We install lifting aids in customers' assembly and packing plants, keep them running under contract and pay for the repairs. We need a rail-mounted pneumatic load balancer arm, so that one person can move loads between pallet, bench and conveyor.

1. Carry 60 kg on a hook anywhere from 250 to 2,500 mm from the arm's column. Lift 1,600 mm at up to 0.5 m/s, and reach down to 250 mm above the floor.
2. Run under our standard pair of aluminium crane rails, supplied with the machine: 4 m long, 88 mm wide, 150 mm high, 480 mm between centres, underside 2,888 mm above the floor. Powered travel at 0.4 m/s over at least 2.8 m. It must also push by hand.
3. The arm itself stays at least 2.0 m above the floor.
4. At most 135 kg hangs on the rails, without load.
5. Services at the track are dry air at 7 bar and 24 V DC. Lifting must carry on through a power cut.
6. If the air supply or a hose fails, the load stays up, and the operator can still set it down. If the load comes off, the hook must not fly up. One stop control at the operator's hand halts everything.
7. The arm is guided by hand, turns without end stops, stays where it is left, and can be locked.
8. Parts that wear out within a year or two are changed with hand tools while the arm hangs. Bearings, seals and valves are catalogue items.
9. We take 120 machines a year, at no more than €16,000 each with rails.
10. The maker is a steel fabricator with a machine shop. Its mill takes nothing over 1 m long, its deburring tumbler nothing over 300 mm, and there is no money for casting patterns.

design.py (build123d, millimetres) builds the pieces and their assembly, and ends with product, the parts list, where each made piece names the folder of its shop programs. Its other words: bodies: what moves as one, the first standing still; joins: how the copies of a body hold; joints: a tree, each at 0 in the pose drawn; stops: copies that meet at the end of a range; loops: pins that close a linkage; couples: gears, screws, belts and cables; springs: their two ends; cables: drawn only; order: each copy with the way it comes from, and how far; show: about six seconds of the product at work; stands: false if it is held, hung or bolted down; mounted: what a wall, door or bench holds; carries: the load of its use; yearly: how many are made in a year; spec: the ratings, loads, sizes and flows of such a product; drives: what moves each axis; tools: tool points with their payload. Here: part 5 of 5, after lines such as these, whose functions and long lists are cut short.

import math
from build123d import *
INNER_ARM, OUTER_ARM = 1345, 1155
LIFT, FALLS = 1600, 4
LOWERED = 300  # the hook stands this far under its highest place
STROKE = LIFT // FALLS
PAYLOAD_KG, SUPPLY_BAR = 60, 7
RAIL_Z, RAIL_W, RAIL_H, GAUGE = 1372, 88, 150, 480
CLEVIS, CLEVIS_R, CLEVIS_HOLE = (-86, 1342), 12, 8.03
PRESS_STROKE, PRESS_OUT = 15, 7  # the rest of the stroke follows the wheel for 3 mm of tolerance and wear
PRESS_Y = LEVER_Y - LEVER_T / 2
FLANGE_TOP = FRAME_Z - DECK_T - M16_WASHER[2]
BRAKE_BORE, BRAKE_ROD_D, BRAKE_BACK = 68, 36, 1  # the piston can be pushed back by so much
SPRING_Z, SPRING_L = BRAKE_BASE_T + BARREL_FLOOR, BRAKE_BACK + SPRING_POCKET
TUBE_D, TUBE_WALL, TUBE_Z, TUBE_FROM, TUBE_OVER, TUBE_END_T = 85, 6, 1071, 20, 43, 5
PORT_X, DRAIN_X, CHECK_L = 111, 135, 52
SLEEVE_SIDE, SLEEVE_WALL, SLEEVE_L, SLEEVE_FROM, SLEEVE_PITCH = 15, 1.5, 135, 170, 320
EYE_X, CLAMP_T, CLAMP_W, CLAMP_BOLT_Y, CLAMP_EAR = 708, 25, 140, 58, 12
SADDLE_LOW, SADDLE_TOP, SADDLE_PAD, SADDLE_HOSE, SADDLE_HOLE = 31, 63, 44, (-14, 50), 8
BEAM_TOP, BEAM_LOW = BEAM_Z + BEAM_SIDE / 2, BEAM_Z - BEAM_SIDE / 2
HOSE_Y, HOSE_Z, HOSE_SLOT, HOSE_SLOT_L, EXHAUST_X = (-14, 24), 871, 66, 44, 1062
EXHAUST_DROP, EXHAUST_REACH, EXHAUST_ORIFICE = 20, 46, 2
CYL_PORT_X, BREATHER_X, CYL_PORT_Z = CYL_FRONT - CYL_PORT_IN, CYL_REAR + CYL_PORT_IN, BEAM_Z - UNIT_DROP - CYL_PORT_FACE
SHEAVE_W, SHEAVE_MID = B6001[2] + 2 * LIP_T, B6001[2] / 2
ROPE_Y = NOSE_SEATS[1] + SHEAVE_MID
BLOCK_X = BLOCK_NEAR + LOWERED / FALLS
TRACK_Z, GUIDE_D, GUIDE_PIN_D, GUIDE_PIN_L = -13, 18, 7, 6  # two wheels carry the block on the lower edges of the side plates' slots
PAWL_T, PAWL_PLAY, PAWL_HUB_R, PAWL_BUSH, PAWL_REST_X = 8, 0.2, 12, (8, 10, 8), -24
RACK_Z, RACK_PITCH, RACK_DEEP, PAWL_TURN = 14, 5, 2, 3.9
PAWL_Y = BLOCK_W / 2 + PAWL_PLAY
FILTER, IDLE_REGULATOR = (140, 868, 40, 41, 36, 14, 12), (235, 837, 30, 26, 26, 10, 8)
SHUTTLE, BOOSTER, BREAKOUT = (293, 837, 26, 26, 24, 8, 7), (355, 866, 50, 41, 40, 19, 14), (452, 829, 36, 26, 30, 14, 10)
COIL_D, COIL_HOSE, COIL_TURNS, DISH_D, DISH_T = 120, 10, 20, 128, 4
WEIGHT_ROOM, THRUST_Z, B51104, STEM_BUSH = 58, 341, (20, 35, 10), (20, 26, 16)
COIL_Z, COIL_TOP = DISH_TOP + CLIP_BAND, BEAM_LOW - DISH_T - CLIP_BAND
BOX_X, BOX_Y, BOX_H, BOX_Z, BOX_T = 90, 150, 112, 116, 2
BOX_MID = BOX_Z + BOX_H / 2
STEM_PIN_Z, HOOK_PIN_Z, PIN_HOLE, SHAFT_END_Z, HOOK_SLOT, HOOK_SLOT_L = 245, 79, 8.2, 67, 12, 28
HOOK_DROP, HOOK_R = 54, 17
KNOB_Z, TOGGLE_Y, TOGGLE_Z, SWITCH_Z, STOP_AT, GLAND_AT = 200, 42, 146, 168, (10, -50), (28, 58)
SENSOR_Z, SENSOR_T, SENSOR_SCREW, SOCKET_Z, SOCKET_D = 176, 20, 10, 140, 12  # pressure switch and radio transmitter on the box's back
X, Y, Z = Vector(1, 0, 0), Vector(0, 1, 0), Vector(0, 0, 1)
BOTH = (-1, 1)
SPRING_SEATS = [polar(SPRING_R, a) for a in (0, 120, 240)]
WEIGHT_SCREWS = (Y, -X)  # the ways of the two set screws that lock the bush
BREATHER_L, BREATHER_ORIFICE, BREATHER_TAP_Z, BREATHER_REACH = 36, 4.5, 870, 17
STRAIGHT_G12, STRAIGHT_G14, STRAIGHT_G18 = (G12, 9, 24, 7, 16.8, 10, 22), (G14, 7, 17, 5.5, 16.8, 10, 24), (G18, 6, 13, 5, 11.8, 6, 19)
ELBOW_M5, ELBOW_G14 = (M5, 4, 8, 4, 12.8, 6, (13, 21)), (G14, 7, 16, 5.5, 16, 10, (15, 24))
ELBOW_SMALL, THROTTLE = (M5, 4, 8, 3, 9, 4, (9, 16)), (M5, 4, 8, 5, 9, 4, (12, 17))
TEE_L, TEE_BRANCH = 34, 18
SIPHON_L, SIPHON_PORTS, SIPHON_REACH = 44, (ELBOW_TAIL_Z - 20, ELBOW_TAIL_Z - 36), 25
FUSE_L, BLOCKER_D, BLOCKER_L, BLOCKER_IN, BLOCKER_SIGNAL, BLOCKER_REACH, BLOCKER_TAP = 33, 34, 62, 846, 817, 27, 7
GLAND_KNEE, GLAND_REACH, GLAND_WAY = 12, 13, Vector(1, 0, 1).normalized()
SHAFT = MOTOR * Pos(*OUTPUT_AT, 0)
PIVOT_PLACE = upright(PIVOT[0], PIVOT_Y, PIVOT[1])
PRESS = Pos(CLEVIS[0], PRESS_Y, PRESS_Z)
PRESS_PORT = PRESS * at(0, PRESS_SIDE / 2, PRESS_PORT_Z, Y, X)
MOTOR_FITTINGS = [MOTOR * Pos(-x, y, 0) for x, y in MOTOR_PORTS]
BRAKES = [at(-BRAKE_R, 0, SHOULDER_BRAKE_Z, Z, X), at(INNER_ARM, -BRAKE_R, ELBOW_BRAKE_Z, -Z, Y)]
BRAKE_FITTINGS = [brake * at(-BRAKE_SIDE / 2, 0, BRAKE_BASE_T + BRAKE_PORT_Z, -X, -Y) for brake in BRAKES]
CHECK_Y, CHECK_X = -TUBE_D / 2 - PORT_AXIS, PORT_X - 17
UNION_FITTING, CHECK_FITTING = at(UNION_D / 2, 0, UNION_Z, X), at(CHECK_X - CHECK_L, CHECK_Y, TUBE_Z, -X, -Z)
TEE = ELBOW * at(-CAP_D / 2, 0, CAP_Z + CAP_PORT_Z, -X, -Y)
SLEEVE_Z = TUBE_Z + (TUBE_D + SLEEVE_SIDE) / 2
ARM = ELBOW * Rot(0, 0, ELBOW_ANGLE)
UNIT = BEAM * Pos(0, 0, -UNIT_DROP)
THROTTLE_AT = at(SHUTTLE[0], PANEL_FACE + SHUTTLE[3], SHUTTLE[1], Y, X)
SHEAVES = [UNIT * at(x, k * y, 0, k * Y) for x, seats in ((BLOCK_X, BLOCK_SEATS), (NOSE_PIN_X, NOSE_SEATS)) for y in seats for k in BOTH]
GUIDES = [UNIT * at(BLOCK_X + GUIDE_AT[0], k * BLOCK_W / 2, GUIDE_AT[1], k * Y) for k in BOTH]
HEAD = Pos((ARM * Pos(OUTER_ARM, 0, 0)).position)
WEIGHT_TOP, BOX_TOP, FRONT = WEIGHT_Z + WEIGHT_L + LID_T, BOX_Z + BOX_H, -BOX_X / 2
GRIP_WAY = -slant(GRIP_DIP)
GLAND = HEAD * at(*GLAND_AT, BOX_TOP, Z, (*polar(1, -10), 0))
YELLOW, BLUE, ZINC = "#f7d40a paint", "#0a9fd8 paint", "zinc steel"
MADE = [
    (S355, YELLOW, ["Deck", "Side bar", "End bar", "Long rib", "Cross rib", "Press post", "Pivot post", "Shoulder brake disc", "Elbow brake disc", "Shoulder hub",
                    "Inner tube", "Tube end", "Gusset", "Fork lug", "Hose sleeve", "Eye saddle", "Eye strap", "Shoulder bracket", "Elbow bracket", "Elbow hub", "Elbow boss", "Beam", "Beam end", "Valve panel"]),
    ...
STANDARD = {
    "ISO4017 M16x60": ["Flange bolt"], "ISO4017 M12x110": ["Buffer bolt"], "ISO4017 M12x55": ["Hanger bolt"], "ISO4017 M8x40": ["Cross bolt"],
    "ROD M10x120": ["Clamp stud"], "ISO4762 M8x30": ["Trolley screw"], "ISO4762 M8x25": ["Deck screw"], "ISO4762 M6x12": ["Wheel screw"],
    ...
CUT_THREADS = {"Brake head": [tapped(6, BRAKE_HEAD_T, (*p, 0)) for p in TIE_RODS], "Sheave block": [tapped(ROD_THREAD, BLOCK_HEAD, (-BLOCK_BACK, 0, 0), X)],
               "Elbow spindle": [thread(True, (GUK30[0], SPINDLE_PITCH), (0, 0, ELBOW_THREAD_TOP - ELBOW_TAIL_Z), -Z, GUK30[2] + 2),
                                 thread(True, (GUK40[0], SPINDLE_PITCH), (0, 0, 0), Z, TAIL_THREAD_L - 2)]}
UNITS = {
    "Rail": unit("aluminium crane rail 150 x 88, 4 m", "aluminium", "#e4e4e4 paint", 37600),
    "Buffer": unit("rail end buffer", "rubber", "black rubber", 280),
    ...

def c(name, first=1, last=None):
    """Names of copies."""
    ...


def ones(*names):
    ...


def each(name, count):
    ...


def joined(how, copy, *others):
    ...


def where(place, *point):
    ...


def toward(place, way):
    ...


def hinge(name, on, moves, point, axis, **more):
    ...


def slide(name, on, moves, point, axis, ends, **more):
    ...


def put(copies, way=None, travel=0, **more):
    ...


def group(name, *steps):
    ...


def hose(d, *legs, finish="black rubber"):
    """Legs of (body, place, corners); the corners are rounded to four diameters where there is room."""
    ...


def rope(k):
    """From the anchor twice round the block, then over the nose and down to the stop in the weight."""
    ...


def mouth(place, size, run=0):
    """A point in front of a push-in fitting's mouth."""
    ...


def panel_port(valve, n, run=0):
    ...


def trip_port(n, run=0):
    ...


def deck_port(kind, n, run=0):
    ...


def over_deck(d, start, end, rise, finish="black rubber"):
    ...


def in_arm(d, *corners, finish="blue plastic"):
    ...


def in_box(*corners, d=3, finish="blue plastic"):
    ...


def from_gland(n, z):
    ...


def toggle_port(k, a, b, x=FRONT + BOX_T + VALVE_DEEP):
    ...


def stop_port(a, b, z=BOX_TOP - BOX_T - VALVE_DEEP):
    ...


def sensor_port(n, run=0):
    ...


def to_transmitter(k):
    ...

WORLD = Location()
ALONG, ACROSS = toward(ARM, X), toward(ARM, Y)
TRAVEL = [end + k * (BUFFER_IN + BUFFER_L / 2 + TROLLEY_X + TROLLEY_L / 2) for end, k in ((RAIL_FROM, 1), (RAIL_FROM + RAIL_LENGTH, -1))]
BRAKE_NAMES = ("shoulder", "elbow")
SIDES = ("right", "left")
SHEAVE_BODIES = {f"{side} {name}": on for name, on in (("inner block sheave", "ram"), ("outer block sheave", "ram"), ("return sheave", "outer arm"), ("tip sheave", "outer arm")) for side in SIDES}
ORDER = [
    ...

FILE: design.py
    group("arm", put("@inner weldment"), put(each("Land ring", 2), in_place="opened"), put(ones("Upper shoulder cup", "Upper elbow cup"), Z, 45), put(ones("Lower shoulder cup", "Lower elbow cup"), -Z, 30),
          put("Upper shoulder cone-1", Z, 32), put("Shoulder seal-1", Z, 10),
          put("@brake 1", Z, 85), put(c("Tie rod", 1, 4), -Z, 72), put("@brake 2", -Z, 60), put(c("Tie rod", 5, 8), Z, 72),
          put("@shoulder spindle", Z, 190), put("Lower shoulder cone-1", -Z, 72), put("Sealing disc-1", -Z, 54), put("Shoulder nut-1", -Z, 53), put("Tab washer-1", -Z, 48),
          put("Shoulder nut-2", -Z, 44),
          put(each("Union ring", 2), in_place="opened"), put("Union body-1", -Z, 33), put("Union washer-1", -Z, 3), put("Union plug-1", -Z, 14), put("Union fitting-1", X, 9),
          put("Union fork-1", X, 35), put("Fork screw-1", -Y, 12), put("Port elbow-1", -Y, 9), put("Check valve-1", -X, 9), put("Check fitting-1", -X, 9), put("Drain valve-1", -Z, 9),
          put("Eye saddle-1", Z, 15), put("Eye strap-1", -Z, 25), put(each("Clamp stud", 2), Z, 102), put(c("Clamp nut", 1, 2), Z, 25), put(c("Clamp nut", 3, 4), -Z, 25), put("Lifting eye-1", Z, 19),
          # A forked shim on the spindle's neck pushes the elbow seal flush into the hub as the spindle goes in, and is then drawn out sideways.
          put("@outer arm", -Z, 120), put("Upper elbow cone-1", Z, 47), put("Elbow nut-1", Z, 30), group("cap", put("Elbow cap-1"), put("Brake tee-1", -X, 6)), put("@cap", Z, 12),
          put(each("Cap screw", 4), Z, 18), put("Inlet fitting-1", Z, 11), put("Side pipe-1", -X, 11), put("Side coupling-1", -X, 11), put(each("Levelling washer", 4), Z, 3), put(c("Flange nut", 1, 2), -X, 75),
          put(c("Flange nut", 3, 4), X, 75), put(c("Flange nut", 5, 6), -X, 75), put(c("Flange nut", 7, 8), X, 75)),
    group("lid", put("Weight lid-1"), put(ones("Rope adjuster", "Rope stop"), Z, 58), put(["Rope adjuster-2", "Rope stop-2"], Z, 58), put("Adjuster screw-1", -X, 16), put("Adjuster screw-2", X, 16)),
    group("dish", put("Dish collar-1"), put("Coil dish-1", Z, 3), put(each("Dish screw", 4), Z, 27), put(each("Dish nut", 4), -Z, 7)),
    group("box", put("@box weldment"), put("Load regulator-1", X, 92), put("Regulator ring-1", -X, 48), put(c("Hand valve", 1, 2), X, 98), put(ones("Load toggle", "Brake toggle"), -X, 8),
          put("Travel switch-1", X, 108), put("Switch nut-1", -X, 17), put("Stop valve-1", path=[[0, 0, -8], [60, 0, 0]]), put(ones("Stop collar", "Stop button"), Z, 8),
          put("Gauge ring-1", X, 78), put("Gauge-1", Y, 32), put("Hose gland-1", Z, 11), put("Gland ring-1", path=[[0, 0, -9], [32, 0, 0]]),
          put("Load shaft-1", -Z, 150), put(each("Shaft screw", 4), -Z, 14),
          group("back", put("Box back-1"), put(c("Back nut", 1, 2), Z, 4), put(c("Back nut", 3, 4), -Z, 4), put("Radio transmitter-1", X, 8),
                put("Pressure switch-1", -X, 5), put(each("Transmitter screw", 2), -X, 32)), put("@back", X, 30), put(c("Box screw", 1, 2), -Z, 8), put(c("Box screw", 3, 4), Z, 8),
          put("Grip-1", GRIP_WAY, 110), put("Hook-1", -Z, 26), put("Cross bolt-2", Y, 42), put("Cross nut-2", -Y, 14)),
    group("head", put("Rope weight-1"), put("Stem bush-1", -Z, 22), *[put(c("Bush screw", n), way, 30) for n, way in enumerate(WEIGHT_SCREWS, 1)],
          put("Swivel stem-1", -Z, 46), put(ones("Thrust seat", "Thrust balls", "Thrust washer"), Z, 62), put("Stem washer-1", Z, 52),
          put("Stem nut-1", Z, 52), put("@lid", Z, 46), put(each("Lid screw", 4), Z, 27), put("@dish", -Z, 55), put("Collar screw-1", X, 30), put("@box", -Z, 32), put("Cross bolt-1", Y, 42), put("Cross nut-1", -Y, 14)),
    put(each("Rail", 2)), put("@carriage", -X, 1340), put(c("Buffer", 1, 2), -X, 80), put(c("Buffer", 3, 4), X, 80), put(each("Buffer bolt", 4), -Y, 112), put(each("Buffer nut", 4), Y, 24),
    put("@arm", -Z, 30), put(each("Flange bolt", 4), Z, 63), put("Coiled hose-1", -Z, 10), put("@head", -Z, 135),
    put(each("Coil clip", 2), in_place="opened"), put("Clip screw-1", -Z, 10), put("Clip screw-2", Z, 10)]

# Air, all from one supply of dry air at 7 bar on the shut-off valve's inlet; 6.5 to 8 bar will do.
#   Lift: shut-off, shoulder spindle, union, check valve, inner tube (reservoir, 5 litres), elbow spindle, filter, balance regulator,
#     blocking valve, hose-break valve, rod side of the lift cylinder; 8 and 10 mm tube, 13 litres of free air a stroke.
#     The full load hangs at 5.6 bar and rises at 6.0; at 0.5 m/s (250 Nl/min) 6.6 bar reach the filter and 6.3 the cylinder.
#   Lowering: the regulator's exhaust passes a 2 mm orifice (210 Nl/min), so no load comes down faster than 0.5 m/s. If the tube to the
#     blocking valve lets go, the hose-break valve in the cylinder's port shuts at once.
#   Rising: the pilot throttle builds the load's pressure up at 1.7 bar a second. At 0.6 m/s the breather's orifice holds back 20 mbar, which trips
#     the overspeed valve: it vents the blocking valve's signal, and stays so until the stop button is pressed and released. With 30 kg on the
#     60 kg setting the hook reaches 0.8 m/s and comes to rest within 0.3 m. A load that is lost at once is caught by the pawls,
#     but one under about 8 to 10 kg may not trip them.
#   Pilot: idle regulator (empty hook) or load regulator, the locking load toggle and the pilot throttle (loaded), through the shuttle valve to the balance regulator.
#     The coil gives each of the three panel valves a supply tube of its own, so that none draws another's pressure down. The toggles' valves
#     are 3/2: off, each shuts its supply and vents only its own line. Both outlets of the stop valve are piped.
#   Stop: the button vents the run signal. The blocking valve holds the load, the pressure switch ends the travel, and the button's second
#     outlet fills the brakes through the brake toggle's exhaust port. The blocking valve is set to 5.8 bar, so after a loss of supply
#     it closes before the reservoir runs too low to carry the load.
#   Isolation: shut off; pull the bleed valve's wire, which sets the load down at 0.1 m/s and empties the cylinder; press the drain valve, which vents the reservoir.
#   Brakes: brake toggle, coil, signal lance, elbow cap, tee, both brake barrels.
#   Travel: shut-off, travel valve, both ports of the motor; shut-off, press regulator, press cylinder. At 6 bar the wheel is pressed on with 960 N.
#     Under 250 N of traction 625 N are left one way (friction 0.4), and the motor's peak makes it 1,460 N the other way; the wheel bears 1,860.
HOSES = [
    hose(10, ("carriage", WORLD, [deck_port("shut-off", 0), deck_port("shut-off", 0, 45), (0, 0, deck_port("shut-off", 0, 45).Z), (0, 0, FLANGE_TOP + STRAIGHT_G12[6])])),
    over_deck(6, ("shut-off", 2), ("travel", 2), 26), over_deck(4, ("shut-off", 3), ("regulator", 0), 17),
    *[hose(6, ("carriage", WORLD, [deck_port("travel", n), deck_port("travel", n, 38)]), ("lever", WORLD, [mouth(p, STRAIGHT_G18, 45), mouth(p, STRAIGHT_G18)])) for n, p in enumerate(MOTOR_FITTINGS)],
    hose(4, ("carriage", WORLD, [deck_port("regulator", 1), deck_port("regulator", 1, 26), (-8, -257, 1290)]), ("press cylinder", WORLD, [mouth(PRESS_PORT, ELBOW_SMALL, 28), mouth(PRESS_PORT, ELBOW_SMALL)])),
    hose(10, ("inner arm", WORLD, [mouth(UNION_FITTING, STRAIGHT_G14), mouth(UNION_FITTING, STRAIGHT_G14, 68), (CHECK_X - CHECK_L - 15, CHECK_Y, 1018), mouth(CHECK_FITTING, ELBOW_G14)])),
    hose(6, ("inner arm", WORLD, [where(TEE, 0, 0, TEE_L), (SLEEVE_FROM + 3 * SLEEVE_PITCH + SLEEVE_L / 2, 0, SLEEVE_Z), (SLEEVE_FROM + 2 * SLEEVE_PITCH - 15, 0, SLEEVE_Z),
                                  (EYE_X + 30, SADDLE_HOSE[0], SLEEVE_Z), (EYE_X - 30, SADDLE_HOSE[0], SLEEVE_Z),
                                  (SLEEVE_FROM + SLEEVE_PITCH + SLEEVE_L + 15, 0, SLEEVE_Z), (135, 0, SLEEVE_Z), (50, -50, 1135), (-90, -52, 1134),
                                  mouth(BRAKE_FITTINGS[0], ELBOW_M5, 32), mouth(BRAKE_FITTINGS[0], ELBOW_M5)])),
    hose(6, ("inner arm", WORLD, [where(TEE, TEE_BRANCH, 0, TEE_BRANCH), where(TEE, 62, 0, TEE_BRANCH), mouth(BRAKE_FITTINGS[1], ELBOW_M5, 42), mouth(BRAKE_FITTINGS[1], ELBOW_M5)])),
    in_arm(8, (SIPHON_REACH, 0, SIPHON_PORTS[0]), (58, 0, SIPHON_PORTS[0]), panel_port(FILTER, 0, 18), panel_port(FILTER, 0)),
    in_arm(8, panel_port(FILTER, 1), panel_port(BOOSTER, 0)),
    in_arm(8, panel_port(BOOSTER, 1), panel_port(BOOSTER, 1, 28), (CYL_PORT_X - BLOCKER_REACH - 16, 0, BLOCKER_IN), (CYL_PORT_X - BLOCKER_REACH, 0, BLOCKER_IN)),
    in_arm(4, panel_port(FILTER, 2), panel_port(FILTER, 2, 12), panel_port(IDLE_REGULATOR, 0, 12), panel_port(IDLE_REGULATOR, 0)),
    in_arm(4, panel_port(IDLE_REGULATOR, 1), panel_port(SHUTTLE, 0)),
    in_arm(4, panel_port(SHUTTLE, 1), panel_port(BOOSTER, 3)),
    in_arm(4, panel_port(FILTER, 3), panel_port(FILTER, 3, 18), (240, 32, 823), panel_port(BREAKOUT, 1, 33), panel_port(BREAKOUT, 1)),
    in_arm(4, panel_port(BREAKOUT, 2), panel_port(BREAKOUT, 2, 20), (345, 19, SHUTTLE[1]), mouth(THROTTLE_AT, THROTTLE, 12), mouth(THROTTLE_AT, THROTTLE)),
    in_arm(4, panel_port(BREAKOUT, 3), panel_port(BREAKOUT, 3, 40), trip_port(0, 16), trip_port(0)),
    in_arm(4, *[(BREATHER_X, BREATHER_REACH + run, BREATHER_TAP_Z) for run in (0, 22)], (120, 39, 884), trip_port(1, 16) + Z * 67, trip_port(1, 16), trip_port(1)),
    in_arm(4, panel_port(BREAKOUT, 4), panel_port(BREAKOUT, 4, 40), (110, 39, 835), (60, 0, SIPHON_PORTS[1]), (SIPHON_REACH, 0, SIPHON_PORTS[1])),
    in_arm(10, panel_port(BOOSTER, 2), panel_port(BOOSTER, 2, 20), (470, HOSE_Y[1] + 1, 858), (590, HOSE_Y[1], HOSE_Z), (760, HOSE_Y[1], HOSE_Z),
           *[(EXHAUST_X - EXHAUST_REACH - run, HOSE_Y[1], BEAM_LOW - EXHAUST_DROP) for run in (40, 0)], finish="black rubber"),
    in_arm(COIL_HOSE, panel_port(BREAKOUT, 0), panel_port(BREAKOUT, 0, 50), (595, HOSE_Y[0], HOSE_Z), (720, HOSE_Y[0], HOSE_Z), (900, HOSE_Y[0], HOSE_Z + 12),
           (1100, -COIL_D / 2, COIL_TOP - COIL_HOSE / 2), (OUTER_ARM, -COIL_D / 2, COIL_TOP - COIL_HOSE / 2), finish="black rubber"),
    hose(COIL_HOSE, ("head", HEAD, [(COIL_D / 2, 0, COIL_Z + COIL_HOSE / 2), (COIL_D / 2 + 3, 54, COIL_Z + COIL_HOSE / 2)]),
         ("head", GLAND, [GLAND_WAY * GLAND_REACH + Z * GLAND_KNEE])),
]

BOX_TUBES = [
    in_box(*from_gland(3, 205), (FRONT + 16, 48, KNOB_Z), (FRONT + 16, 24, KNOB_Z)),  # supply to the load regulator
    in_box((FRONT + 16, -24, KNOB_Z), (FRONT + 16, -42, KNOB_Z), (6, -37, 170), toggle_port(-1, 1, -1, 6), toggle_port(-1, 1, -1)),  # regulator to the load toggle
    in_box((FRONT + 24, 24, KNOB_Z), (FRONT + 24, 39, KNOB_Z), (2, 28, 196), (0, 28, BOX_MID), (0, BOX_Y / 2 - 30, BOX_MID)),  # regulator to the gauge
    in_box(*from_gland(5, 203), (38, -62, 203), toggle_port(-1, -1, -1, 38), toggle_port(-1, -1, -1)),  # load pilot
    in_box(*from_gland(2, 200), toggle_port(1, 1, 1, 30), toggle_port(1, 1, 1)),  # supply to the brake toggle
    in_box(*from_gland(1, 196), toggle_port(1, 1, -1, 39), toggle_port(1, 1, -1)),  # brake signal
    in_box(*from_gland(4, 204), (19, 24, 178), stop_port(1, 1, 178), stop_port(1, 1)),  # supply to the stop valve
    in_box(stop_port(1, -1), stop_port(1, -1, 174), sensor_port(0, 22), sensor_port(0)),  # run signal to the pressure switch
    in_box(*from_gland(0, 200), sensor_port(1, 26), sensor_port(1)),  # and on, through the overspeed valve, to the blocking valve
    in_box(stop_port(-1, -1), stop_port(-1, -1, 164), (19, -24, 158), toggle_port(1, -1, 1, 19), toggle_port(1, -1, 1))]  # stop valve to the brake toggle's exhaust
# Electrics serve the travel alone, which is worked by radio across the two endless joints
#   24 V, 1.5 A, fused at 2 A in the plant's supply, which ends on the receiver's socket: receiver 0.2 A; travel valve 0.8 A and press regulator 0.2 A,
#     each on a four-core lead that also carries its set-point. The receiver ramps the speed up at 0.1 m/s2 and down at 0.3, which the shoulder brake can hold (67 Nm),
#     and keeps the wheel pressed on until the motor has braked the carriage. Without a valid signal it cuts the valve's supply, and the valve centres.
#   3 V from the transmitter's two cells: the travel switch on a three-core lead, and the pressure switch, which opens with the stop button, on a two-core lead.
LEADS = [
    over_deck(5, ("receiver", 0), ("travel", 3), 24, "grey plastic"), over_deck(5, ("receiver", 1), ("regulator", 2), 40, "grey plastic"),
    in_box((FRONT + 9, -11, SWITCH_Z), (FRONT + 9, -25, SWITCH_Z), (14, -25, SOCKET_Z + 6), *to_transmitter(-1), d=2.5, finish="grey plastic"),
    in_box(sensor_port(2), sensor_port(2, 13), (18, 28, SOCKET_Z + 2), *to_transmitter(1), d=2.5, finish="grey plastic")]
FLOWS = [{"of": "air", "bar": SUPPLY_BAR, "in": list(start), "out": list(end), "bore": bore} for start, end, bore in (
    (mouth(Pos(0, 0, FLANGE_TOP), STRAIGHT_G12, -2), mouth(UNION_FITTING, STRAIGHT_G14, -2), 3),  # through the shoulder
    (mouth(CHECK_FITTING, ELBOW_G14, -2), where(ARM, SIPHON_REACH - 2, 0, SIPHON_PORTS[0]), 3),  # through the reservoir and the elbow
    (where(ARM, SIPHON_REACH - 2, 0, SIPHON_PORTS[1]), where(TEE, 0, 0, TEE_L - 2), 2))]  # the brake signal, up the lance

product = {
    "name": "Rail-mounted pneumatic load balancer arm",
    "yearly": 120,
    "pieces": {**{name: {"folder": name.lower().replace(" ", "_"), "material": material, "finish": finish, **({"threads": CUT_THREADS[name]} if name in CUT_THREADS else {})}
                  for material, finish, names in MADE for name in names},
               **{name: {"bought": size, **({"finish": ZINC} if size.startswith("ISO") else {})} for size, names in STANDARD.items() for name in names}, **UNITS},
    "bodies": {
        "rails": each("Rail", 2) + each("Buffer", 4) + each("Buffer bolt", 4) + each("Buffer nut", 4),
        "carriage": [*ones("Deck", "Press post", "Pivot post", "Shut-off valve", "Travel valve", "Press regulator", "Radio receiver", "Pivot screw", "Press pin", "Shoulder spindle",
                           "Shoulder brake disc", "Seal ring", "Tab washer", "Inlet fitting", "Side pipe", "Side coupling", "Upper shoulder cone", "Lower shoulder cone", "Sealing disc", "Union washer", "Union plug"),
                     *[copy for name, count in (("Side bar", 2), ("End bar", 2), ("Long rib", 2), ("Cross rib", 2), ("Trolley", 4), ("Trolley wheel", 16), ("Hanger cheek", 8), ("Trolley screw", 8),
                                                ("Trolley nut", 8), ("Hanger spacer", 8), ("Hanger bolt", 4), ("Hanger nut", 4), ("Deck screw", 4), ("Levelling washer", 4), ("Flange bolt", 4),
                                                ("Flange nut", 8), ("Shoulder nut", 2), ("Union ring", 2), ("Disc screw", 6), ("Foot screw", 4)) for copy in each(name, count)]],
        "lever": [*ones("Drive lever", "Pivot hub", "Pivot bush", "Air motor", "Motor band"), *each("Motor screw", 3), *each("Motor fitting", 2), *each("Band screw", 2), *each("Band nut", 2)],
        "drive wheel": ones("Motor shaft", "Wheel key", "Drive wheel", "Wheel washer", "Wheel screw"),
        "press cylinder": ones("Press cylinder", "Press fitting"),
        "press rod": ones("Press rod", "Clevis pin", "Clevis nut"),
        "inner arm": [*ones("Shoulder hub", "Inner tube", "Tube end", "Gusset", "Fork lug", "Port elbow", "Check valve", "Check fitting", "Drain valve", "Eye saddle", "Eye strap", "Lifting eye",
                            "Upper shoulder cup", "Lower shoulder cup", "Shoulder seal", "Union body", "Union fitting", "Union fork", "Fork screw", "Shoulder bracket", "Elbow bracket",
                            "Elbow hub", "Upper elbow cup", "Lower elbow cup", "Elbow seal", "Elbow cap", "Brake tee"),
                      *[copy for name, count in (("Hose sleeve", 4), ("Clamp stud", 2), ("Clamp nut", 4), ("Brake base", 2), ("Brake barrel", 2), ("Brake head", 2), ("Brake spring", 6),
                                                 ("Tie rod", 8), ("Brake fitting", 2), ("Cap screw", 4), ("Land ring", 2)) for copy in each(name, count)]],
        **{f"{name} pad": [f"{piece}-{n + 1}" for piece in ("Brake piston", "Piston ring", "Brake lining")] for n, name in enumerate(BRAKE_NAMES)},
        "outer arm": [*ones("Elbow spindle", "Elbow boss", "Boss nut", "Upper elbow cone", "Lower elbow cone", "Elbow nut", "Tip ring", "Signal lance", "Siphon elbow", "Beam", "Beam end", "Nose cap", "Cover", "Cover back",
                            "Cover front", "Valve panel", "Filter", "Idle regulator", "Shuttle valve", "Balance regulator", "Hose connector", "Exhaust fitting", "Lift cylinder", "Breather",
                            "Hose-break valve", "Blocking valve", "Bleed valve", "Overspeed valve", "Pilot throttle",
                            "Bulkhead", "Cylinder nut", "Rope keeper", "Nose pin", "Rope anchor", "Hose bracket", "Coil roof", "Coiled hose", "Elbow brake disc"),
                      *c("Bearing inner ring", 5, 8), *c("Spacer ring", 5, 8), *c("Spacer sleeve", 3, 4),
                      *[copy for name, count in (("Nose screw", 4), ("Cover screw", 6), ("Long valve screw", 4), ("Short valve screw", 6), ("Bulkhead screw", 2), ("Side plate", 2), ("Plate screw", 4),
                                                 ("Keeper screw", 2), ("Pin screw", 2), ("Anchor stop", 2), ("Fairlead", 2), ("Grommet", 2), ("Roof screw", 2), ("Coil clip", 1), ("Clip screw", 1)) for copy in each(name, count)]],
        "ram": [*ones("Lift rod", "Rod nut", "Sheave block", "Block pin", "Block keeper"),
                *[copy for name, count in (("Bearing inner ring", 4), ("Spacer ring", 4), ("Spacer sleeve", 2), ("Guide screw", 2), ("Pawl rest", 2), ("Circlip", 2)) for copy in each(name, count)]],
        **{name: [f"Sheave-{n}", f"Bearing outer ring-{n}"] for n, name in enumerate(SHEAVE_BODIES, 1)},
        **{f"{side} guide wheel": c("Guide wheel", n) for n, side in enumerate(SIDES, 1)},
        **{f"{side} pawl": [*c("Pawl", n), *c("Pawl bush", n), *c("Pawl weight", n), *c("Weight pin", 2 * n - 1, 2 * n)] for n, side in enumerate(SIDES, 1)},
        "weight": [*ones("Rope weight", "Weight lid", "Stem bush", "Thrust seat"), *each("Lid screw", 4),
                   *[copy for name in ("Bush screw", "Rope adjuster", "Rope stop", "Adjuster screw") for copy in each(name, 2)]],
        "thrust balls": ones("Thrust balls"),
        "head": [*ones("Thrust washer", "Stem washer", "Stem nut", "Swivel stem", "Dish collar", "Collar screw", "Coil dish", "Load shaft", "Control box", "Box back", "Grip bracket", "Grip stem", "Grip", "Load regulator",
                       "Regulator ring", "Stop collar", "Stop button", "Gauge", "Gauge ring", "Load toggle", "Brake toggle", "Travel switch", "Switch nut", "Pressure switch", "Radio transmitter",
                       "Stop valve", "Hose gland", "Gland ring"), "Coil clip-2", "Clip screw-2",
                 *[copy for name, count in (("Dish screw", 4), ("Dish nut", 4), ("Cross bolt", 2), ("Cross nut", 2), ("Box screw", 4), ("Back nut", 4), ("Shaft screw", 4), ("Hand valve", 2), ("Transmitter screw", 2))
                   for copy in each(name, count)]],
        "hook": ones("Hook")},
    "joins": [
        # MAG fillet welds, all in mild steel; the sheet pieces are TIG welded.
        # Pipe threads and the union plug go in with thread sealant; the pivot, press, wheel, motor, disc, lid, adjuster and collar screws and the lifting unit's screws and nuts with threadlocker.
        # The clamp nuts take 8 Nm, and the hook's cross nut only closes up, so that the hook swings.
        *joined("weld", "Deck-1", *each("Side bar", 2), *each("Long rib", 2), *each("Cross rib", 2), *ones("Press post", "Pivot post")),
        *[join for bar in each("Side bar", 2) + each("Long rib", 2) for join in joined("weld", bar, *each("End bar", 2), *each("Cross rib", 2))],
        *joined("weld", "Drive lever-1", "Pivot hub-1"),
        *joined("weld", "Inner tube-1", *ones("Shoulder hub", "Gusset", "Fork lug", "Elbow hub", "Tube end", "Elbow bracket"), *each("Hose sleeve", 4)),
        *joined("weld", "Shoulder hub-1", *ones("Gusset", "Shoulder bracket")), *joined("weld", "Beam-1", *ones("Elbow brake disc", "Elbow boss", "Beam end", "Valve panel", "Hose bracket")),
        *joined("weld", "Elbow brake disc-1", "Elbow boss-1"), *joined("weld", "Cover-1", *ones("Cover back", "Cover front")), *joined("weld", "Grip bracket-1", *ones("Control box", "Grip stem")),
        *joined("press", "Shoulder hub-1", *ones("Upper shoulder cup", "Lower shoulder cup", "Shoulder seal")), *joined("press", "Elbow hub-1", *ones("Upper elbow cup", "Lower elbow cup", "Elbow seal")),
        *[[f"Sheave-{n}", f"Bearing outer ring-{n}", "snap"] for n in range(1, 9)],
        ["Pivot hub-1", "Pivot bush-1", "press"], ["Rope weight-1", "Stem bush-1", "press"],  # the bushes are sold r7 over size, and drawn as fitted
        ["Grip stem-1", "Grip-1", "press"], *joined("press", "Box back-1", *each("Back nut", 4)),
        *joined("press", "Shoulder spindle-1", *ones("Upper shoulder cone", "Lower shoulder cone")), *joined("press", "Elbow spindle-1", *ones("Lower elbow cone", "Elbow boss")),
        # the pawls' bushes and spring pins are sold over size, and drawn as fitted
        *[join for n in (1, 2) for join in joined("press", f"Pawl-{n}", f"Pawl bush-{n}", *c("Weight pin", 2 * n - 1, 2 * n))],
        *[join for n in (1, 2) for join in joined("press", f"Pawl weight-{n}", *c("Weight pin", 2 * n - 1, 2 * n))],
        *[[f"Brake piston-{n}", f"Piston ring-{n}", "press"] for n in (1, 2)],  # stretched into their grooves
        ["Motor band-1", "Air motor-1", "clamp"], ["Coil clip-1", "Coiled hose-1", "clamp"],
        ["Elbow spindle-1", "Signal lance-1", "glue"], *[[f"Brake piston-{n}", f"Brake lining-{n}", "glue"] for n in (1, 2)]],
    "joints": [
        slide("travel", "rails", "carriage", (0, 0, RAIL_Z), X, TRAVEL),
        slide("press", "press cylinder", "press rod", PRESS.position, Z, [-PRESS_OUT, 0]),  # ends where the wheel meets the rail
        hinge("press tilt", "carriage", "press cylinder", PRESS.position, Y, range=[-3, 1]),
        hinge("lever", "carriage", "lever", PIVOT_PLACE.position, -Y, range=[0, 2.4]),
        hinge("drive wheel", "lever", "drive wheel", SHAFT.position, Y),
        # Shoulder and elbow are pushed by hand and turn without end; the brakes drag lightly, and hold them while the brake toggle or the stop is on.
        hinge("shoulder", "carriage", "inner arm", (0, 0, TUBE_Z), Z),
        hinge("elbow", "inner arm", "outer arm", (INNER_ARM, 0, TUBE_Z), Z),
        *[slide(f"{name} brake", "inner arm", f"{name} pad", brake.position, toward(brake, Z), [-BRAKE_BACK, 0]) for name, brake in zip(BRAKE_NAMES, BRAKES)],
        slide("ram", "outer arm", "ram", where(UNIT, BLOCK_X, 0, 0), ALONG, [-LOWERED / FALLS, STROKE - LOWERED / FALLS]),
        *[hinge(name, on, name, where(place, 0, 0, SHEAVE_MID), ACROSS) for (name, on), place in zip(SHEAVE_BODIES.items(), SHEAVES)],
        *[hinge(f"{side} guide wheel", "ram", f"{side} guide wheel", where(place, 0, 0, GUIDE_PIN_L / 2), ACROSS) for side, place in zip(SIDES, GUIDES)],
        *[hinge(f"{side} pawl", "ram", f"{side} pawl", where(UNIT, BLOCK_X, k * (PAWL_Y + PAWL_T / 2), 0), ACROSS, range=[0, PAWL_TURN]) for side, k in zip(SIDES, BOTH)],
        {**slide("lift", "outer arm", "weight", where(ARM, OUTER_ARM, ROPE_Y, BEAM_LOW - DISH_T), -Z, [-LOWERED, LIFT - LOWERED]), "type": "cord"},
        hinge("swivel", "weight", "head", where(HEAD, 0, 0, THRUST_Z), Z),  # no stop, but the coil allows about one turn each way
        hinge("thrust balls", "weight", "thrust balls", where(HEAD, 0, 0, THRUST_Z), Z),
        hinge("hook", "head", "hook", where(HEAD, 0, 0, HOOK_PIN_Z), Y, slack=True)],
    "loops": [{"between": ["press rod", "lever"], "at": [CLEVIS[0], PRESS_Y, CLEVIS[1]], "axis": [0, 1, 0]}],
    "stops": [*[{"joint": "travel", "at": end, "between": [f"Trolley-{n}", f"Buffer-{n}"]} for end, n in zip(TRAVEL, (1, 3))],
              *[{"joint": f"{name} brake", "at": end, "between": pair} for n, name in enumerate(BRAKE_NAMES, 1)
                for end, pair in ((-BRAKE_BACK, [f"Brake piston-{n}", f"Brake barrel-{n}"]), (0, [f"Brake lining-{n}", f"{name.capitalize()} brake disc-1"]))],
              *[{"joint": f"{side} pawl", "at": end, "between": [f"Pawl-{n}", f"{other}-{n}"]} for n, side in enumerate(SIDES, 1) for end, other in ((0, "Pawl rest"), (PAWL_TURN, "Side plate"))]],
    "couples": [{"follows": "drive wheel", "drive": "travel", "between": ["Drive wheel-1", "Rail-1"], "friction": True},  # only while the wheel is pressed on
                {"follows": "ram", "drive": "lift", "ratio": 1 / FALLS, "cable": True}],
    "springs": [{"copy": "Coiled hose-1", "from": ["outer arm", where(HEAD, 0, 0, COIL_TOP)], "to": ["head", where(HEAD, 0, 0, COIL_Z)]},
                *[{"copy": f"Brake spring-{3 * n + k + 1}", "from": ["inner arm", where(BRAKES[n], *p, SPRING_Z)], "to": [f"{name} pad", where(BRAKES[n], *p, SPRING_Z + SPRING_L)]}
                  for n, name in enumerate(BRAKE_NAMES) for k, p in enumerate(SPRING_SEATS)]],
    "drives": [{"joint": "travel", "by": ones("Air motor", "Motor shaft"), "rated": 250, "peak": 375, "speed": 400},
               {"joint": "lift", "by": ones("Lift cylinder", "Lift rod"), "rated": 700, "peak": 770, "speed": 500, "brake": True},  # held by locked-in air and by the pawls
               {"joint": "press", "by": ones("Press cylinder", "Press rod"), "rated": 450, "peak": 480, "speed": 50},
               *[{"joint": f"{name} brake", "by": [f"Brake barrel-{n}", f"Brake piston-{n}"], "rated": 2640, "peak": 2640, "speed": 10} for n, name in enumerate(BRAKE_NAMES, 1)]],
    "tools": [{"on": "Hook-1", "at": where(HEAD, 0, 0, HOOK_PIN_Z - HOOK_DROP), "payload_kg": PAYLOAD_KG}],
    "carries": [{"on": ["Hook-1"], "newtons": round(9.81 * PAYLOAD_KG)}],
    "cables": [*map(rope, BOTH), *HOSES, *BOX_TUBES, *LEADS],
    "order": ORDER,
    "show": [{"move": {"lift": 900}, "seconds": 1.2}, {"move": {"lift": -200}, "seconds": 1.2},
             {"move": {"travel": 1700, "shoulder": -70, "elbow": -60}, "seconds": 2}, {"move": {"lift": 1000, "swivel": 60}, "seconds": 1.2},
             {"move": {"travel": 0, "shoulder": 0, "elbow": 0, "lift": 0, "swivel": 0}, "seconds": 2}],
    "stands": False,
    "mounted": each("Rail", 2),
    "spec": {"grams": 195000, "volts": 24, "flows": FLOWS,
             "loads": [{"in": "Inner tube-1", "bar": SUPPLY_BAR}, {"on": "Hook-1", "newtons": round(9.81 * PAYLOAD_KG), "way": [0, 0, -1]}]},
}
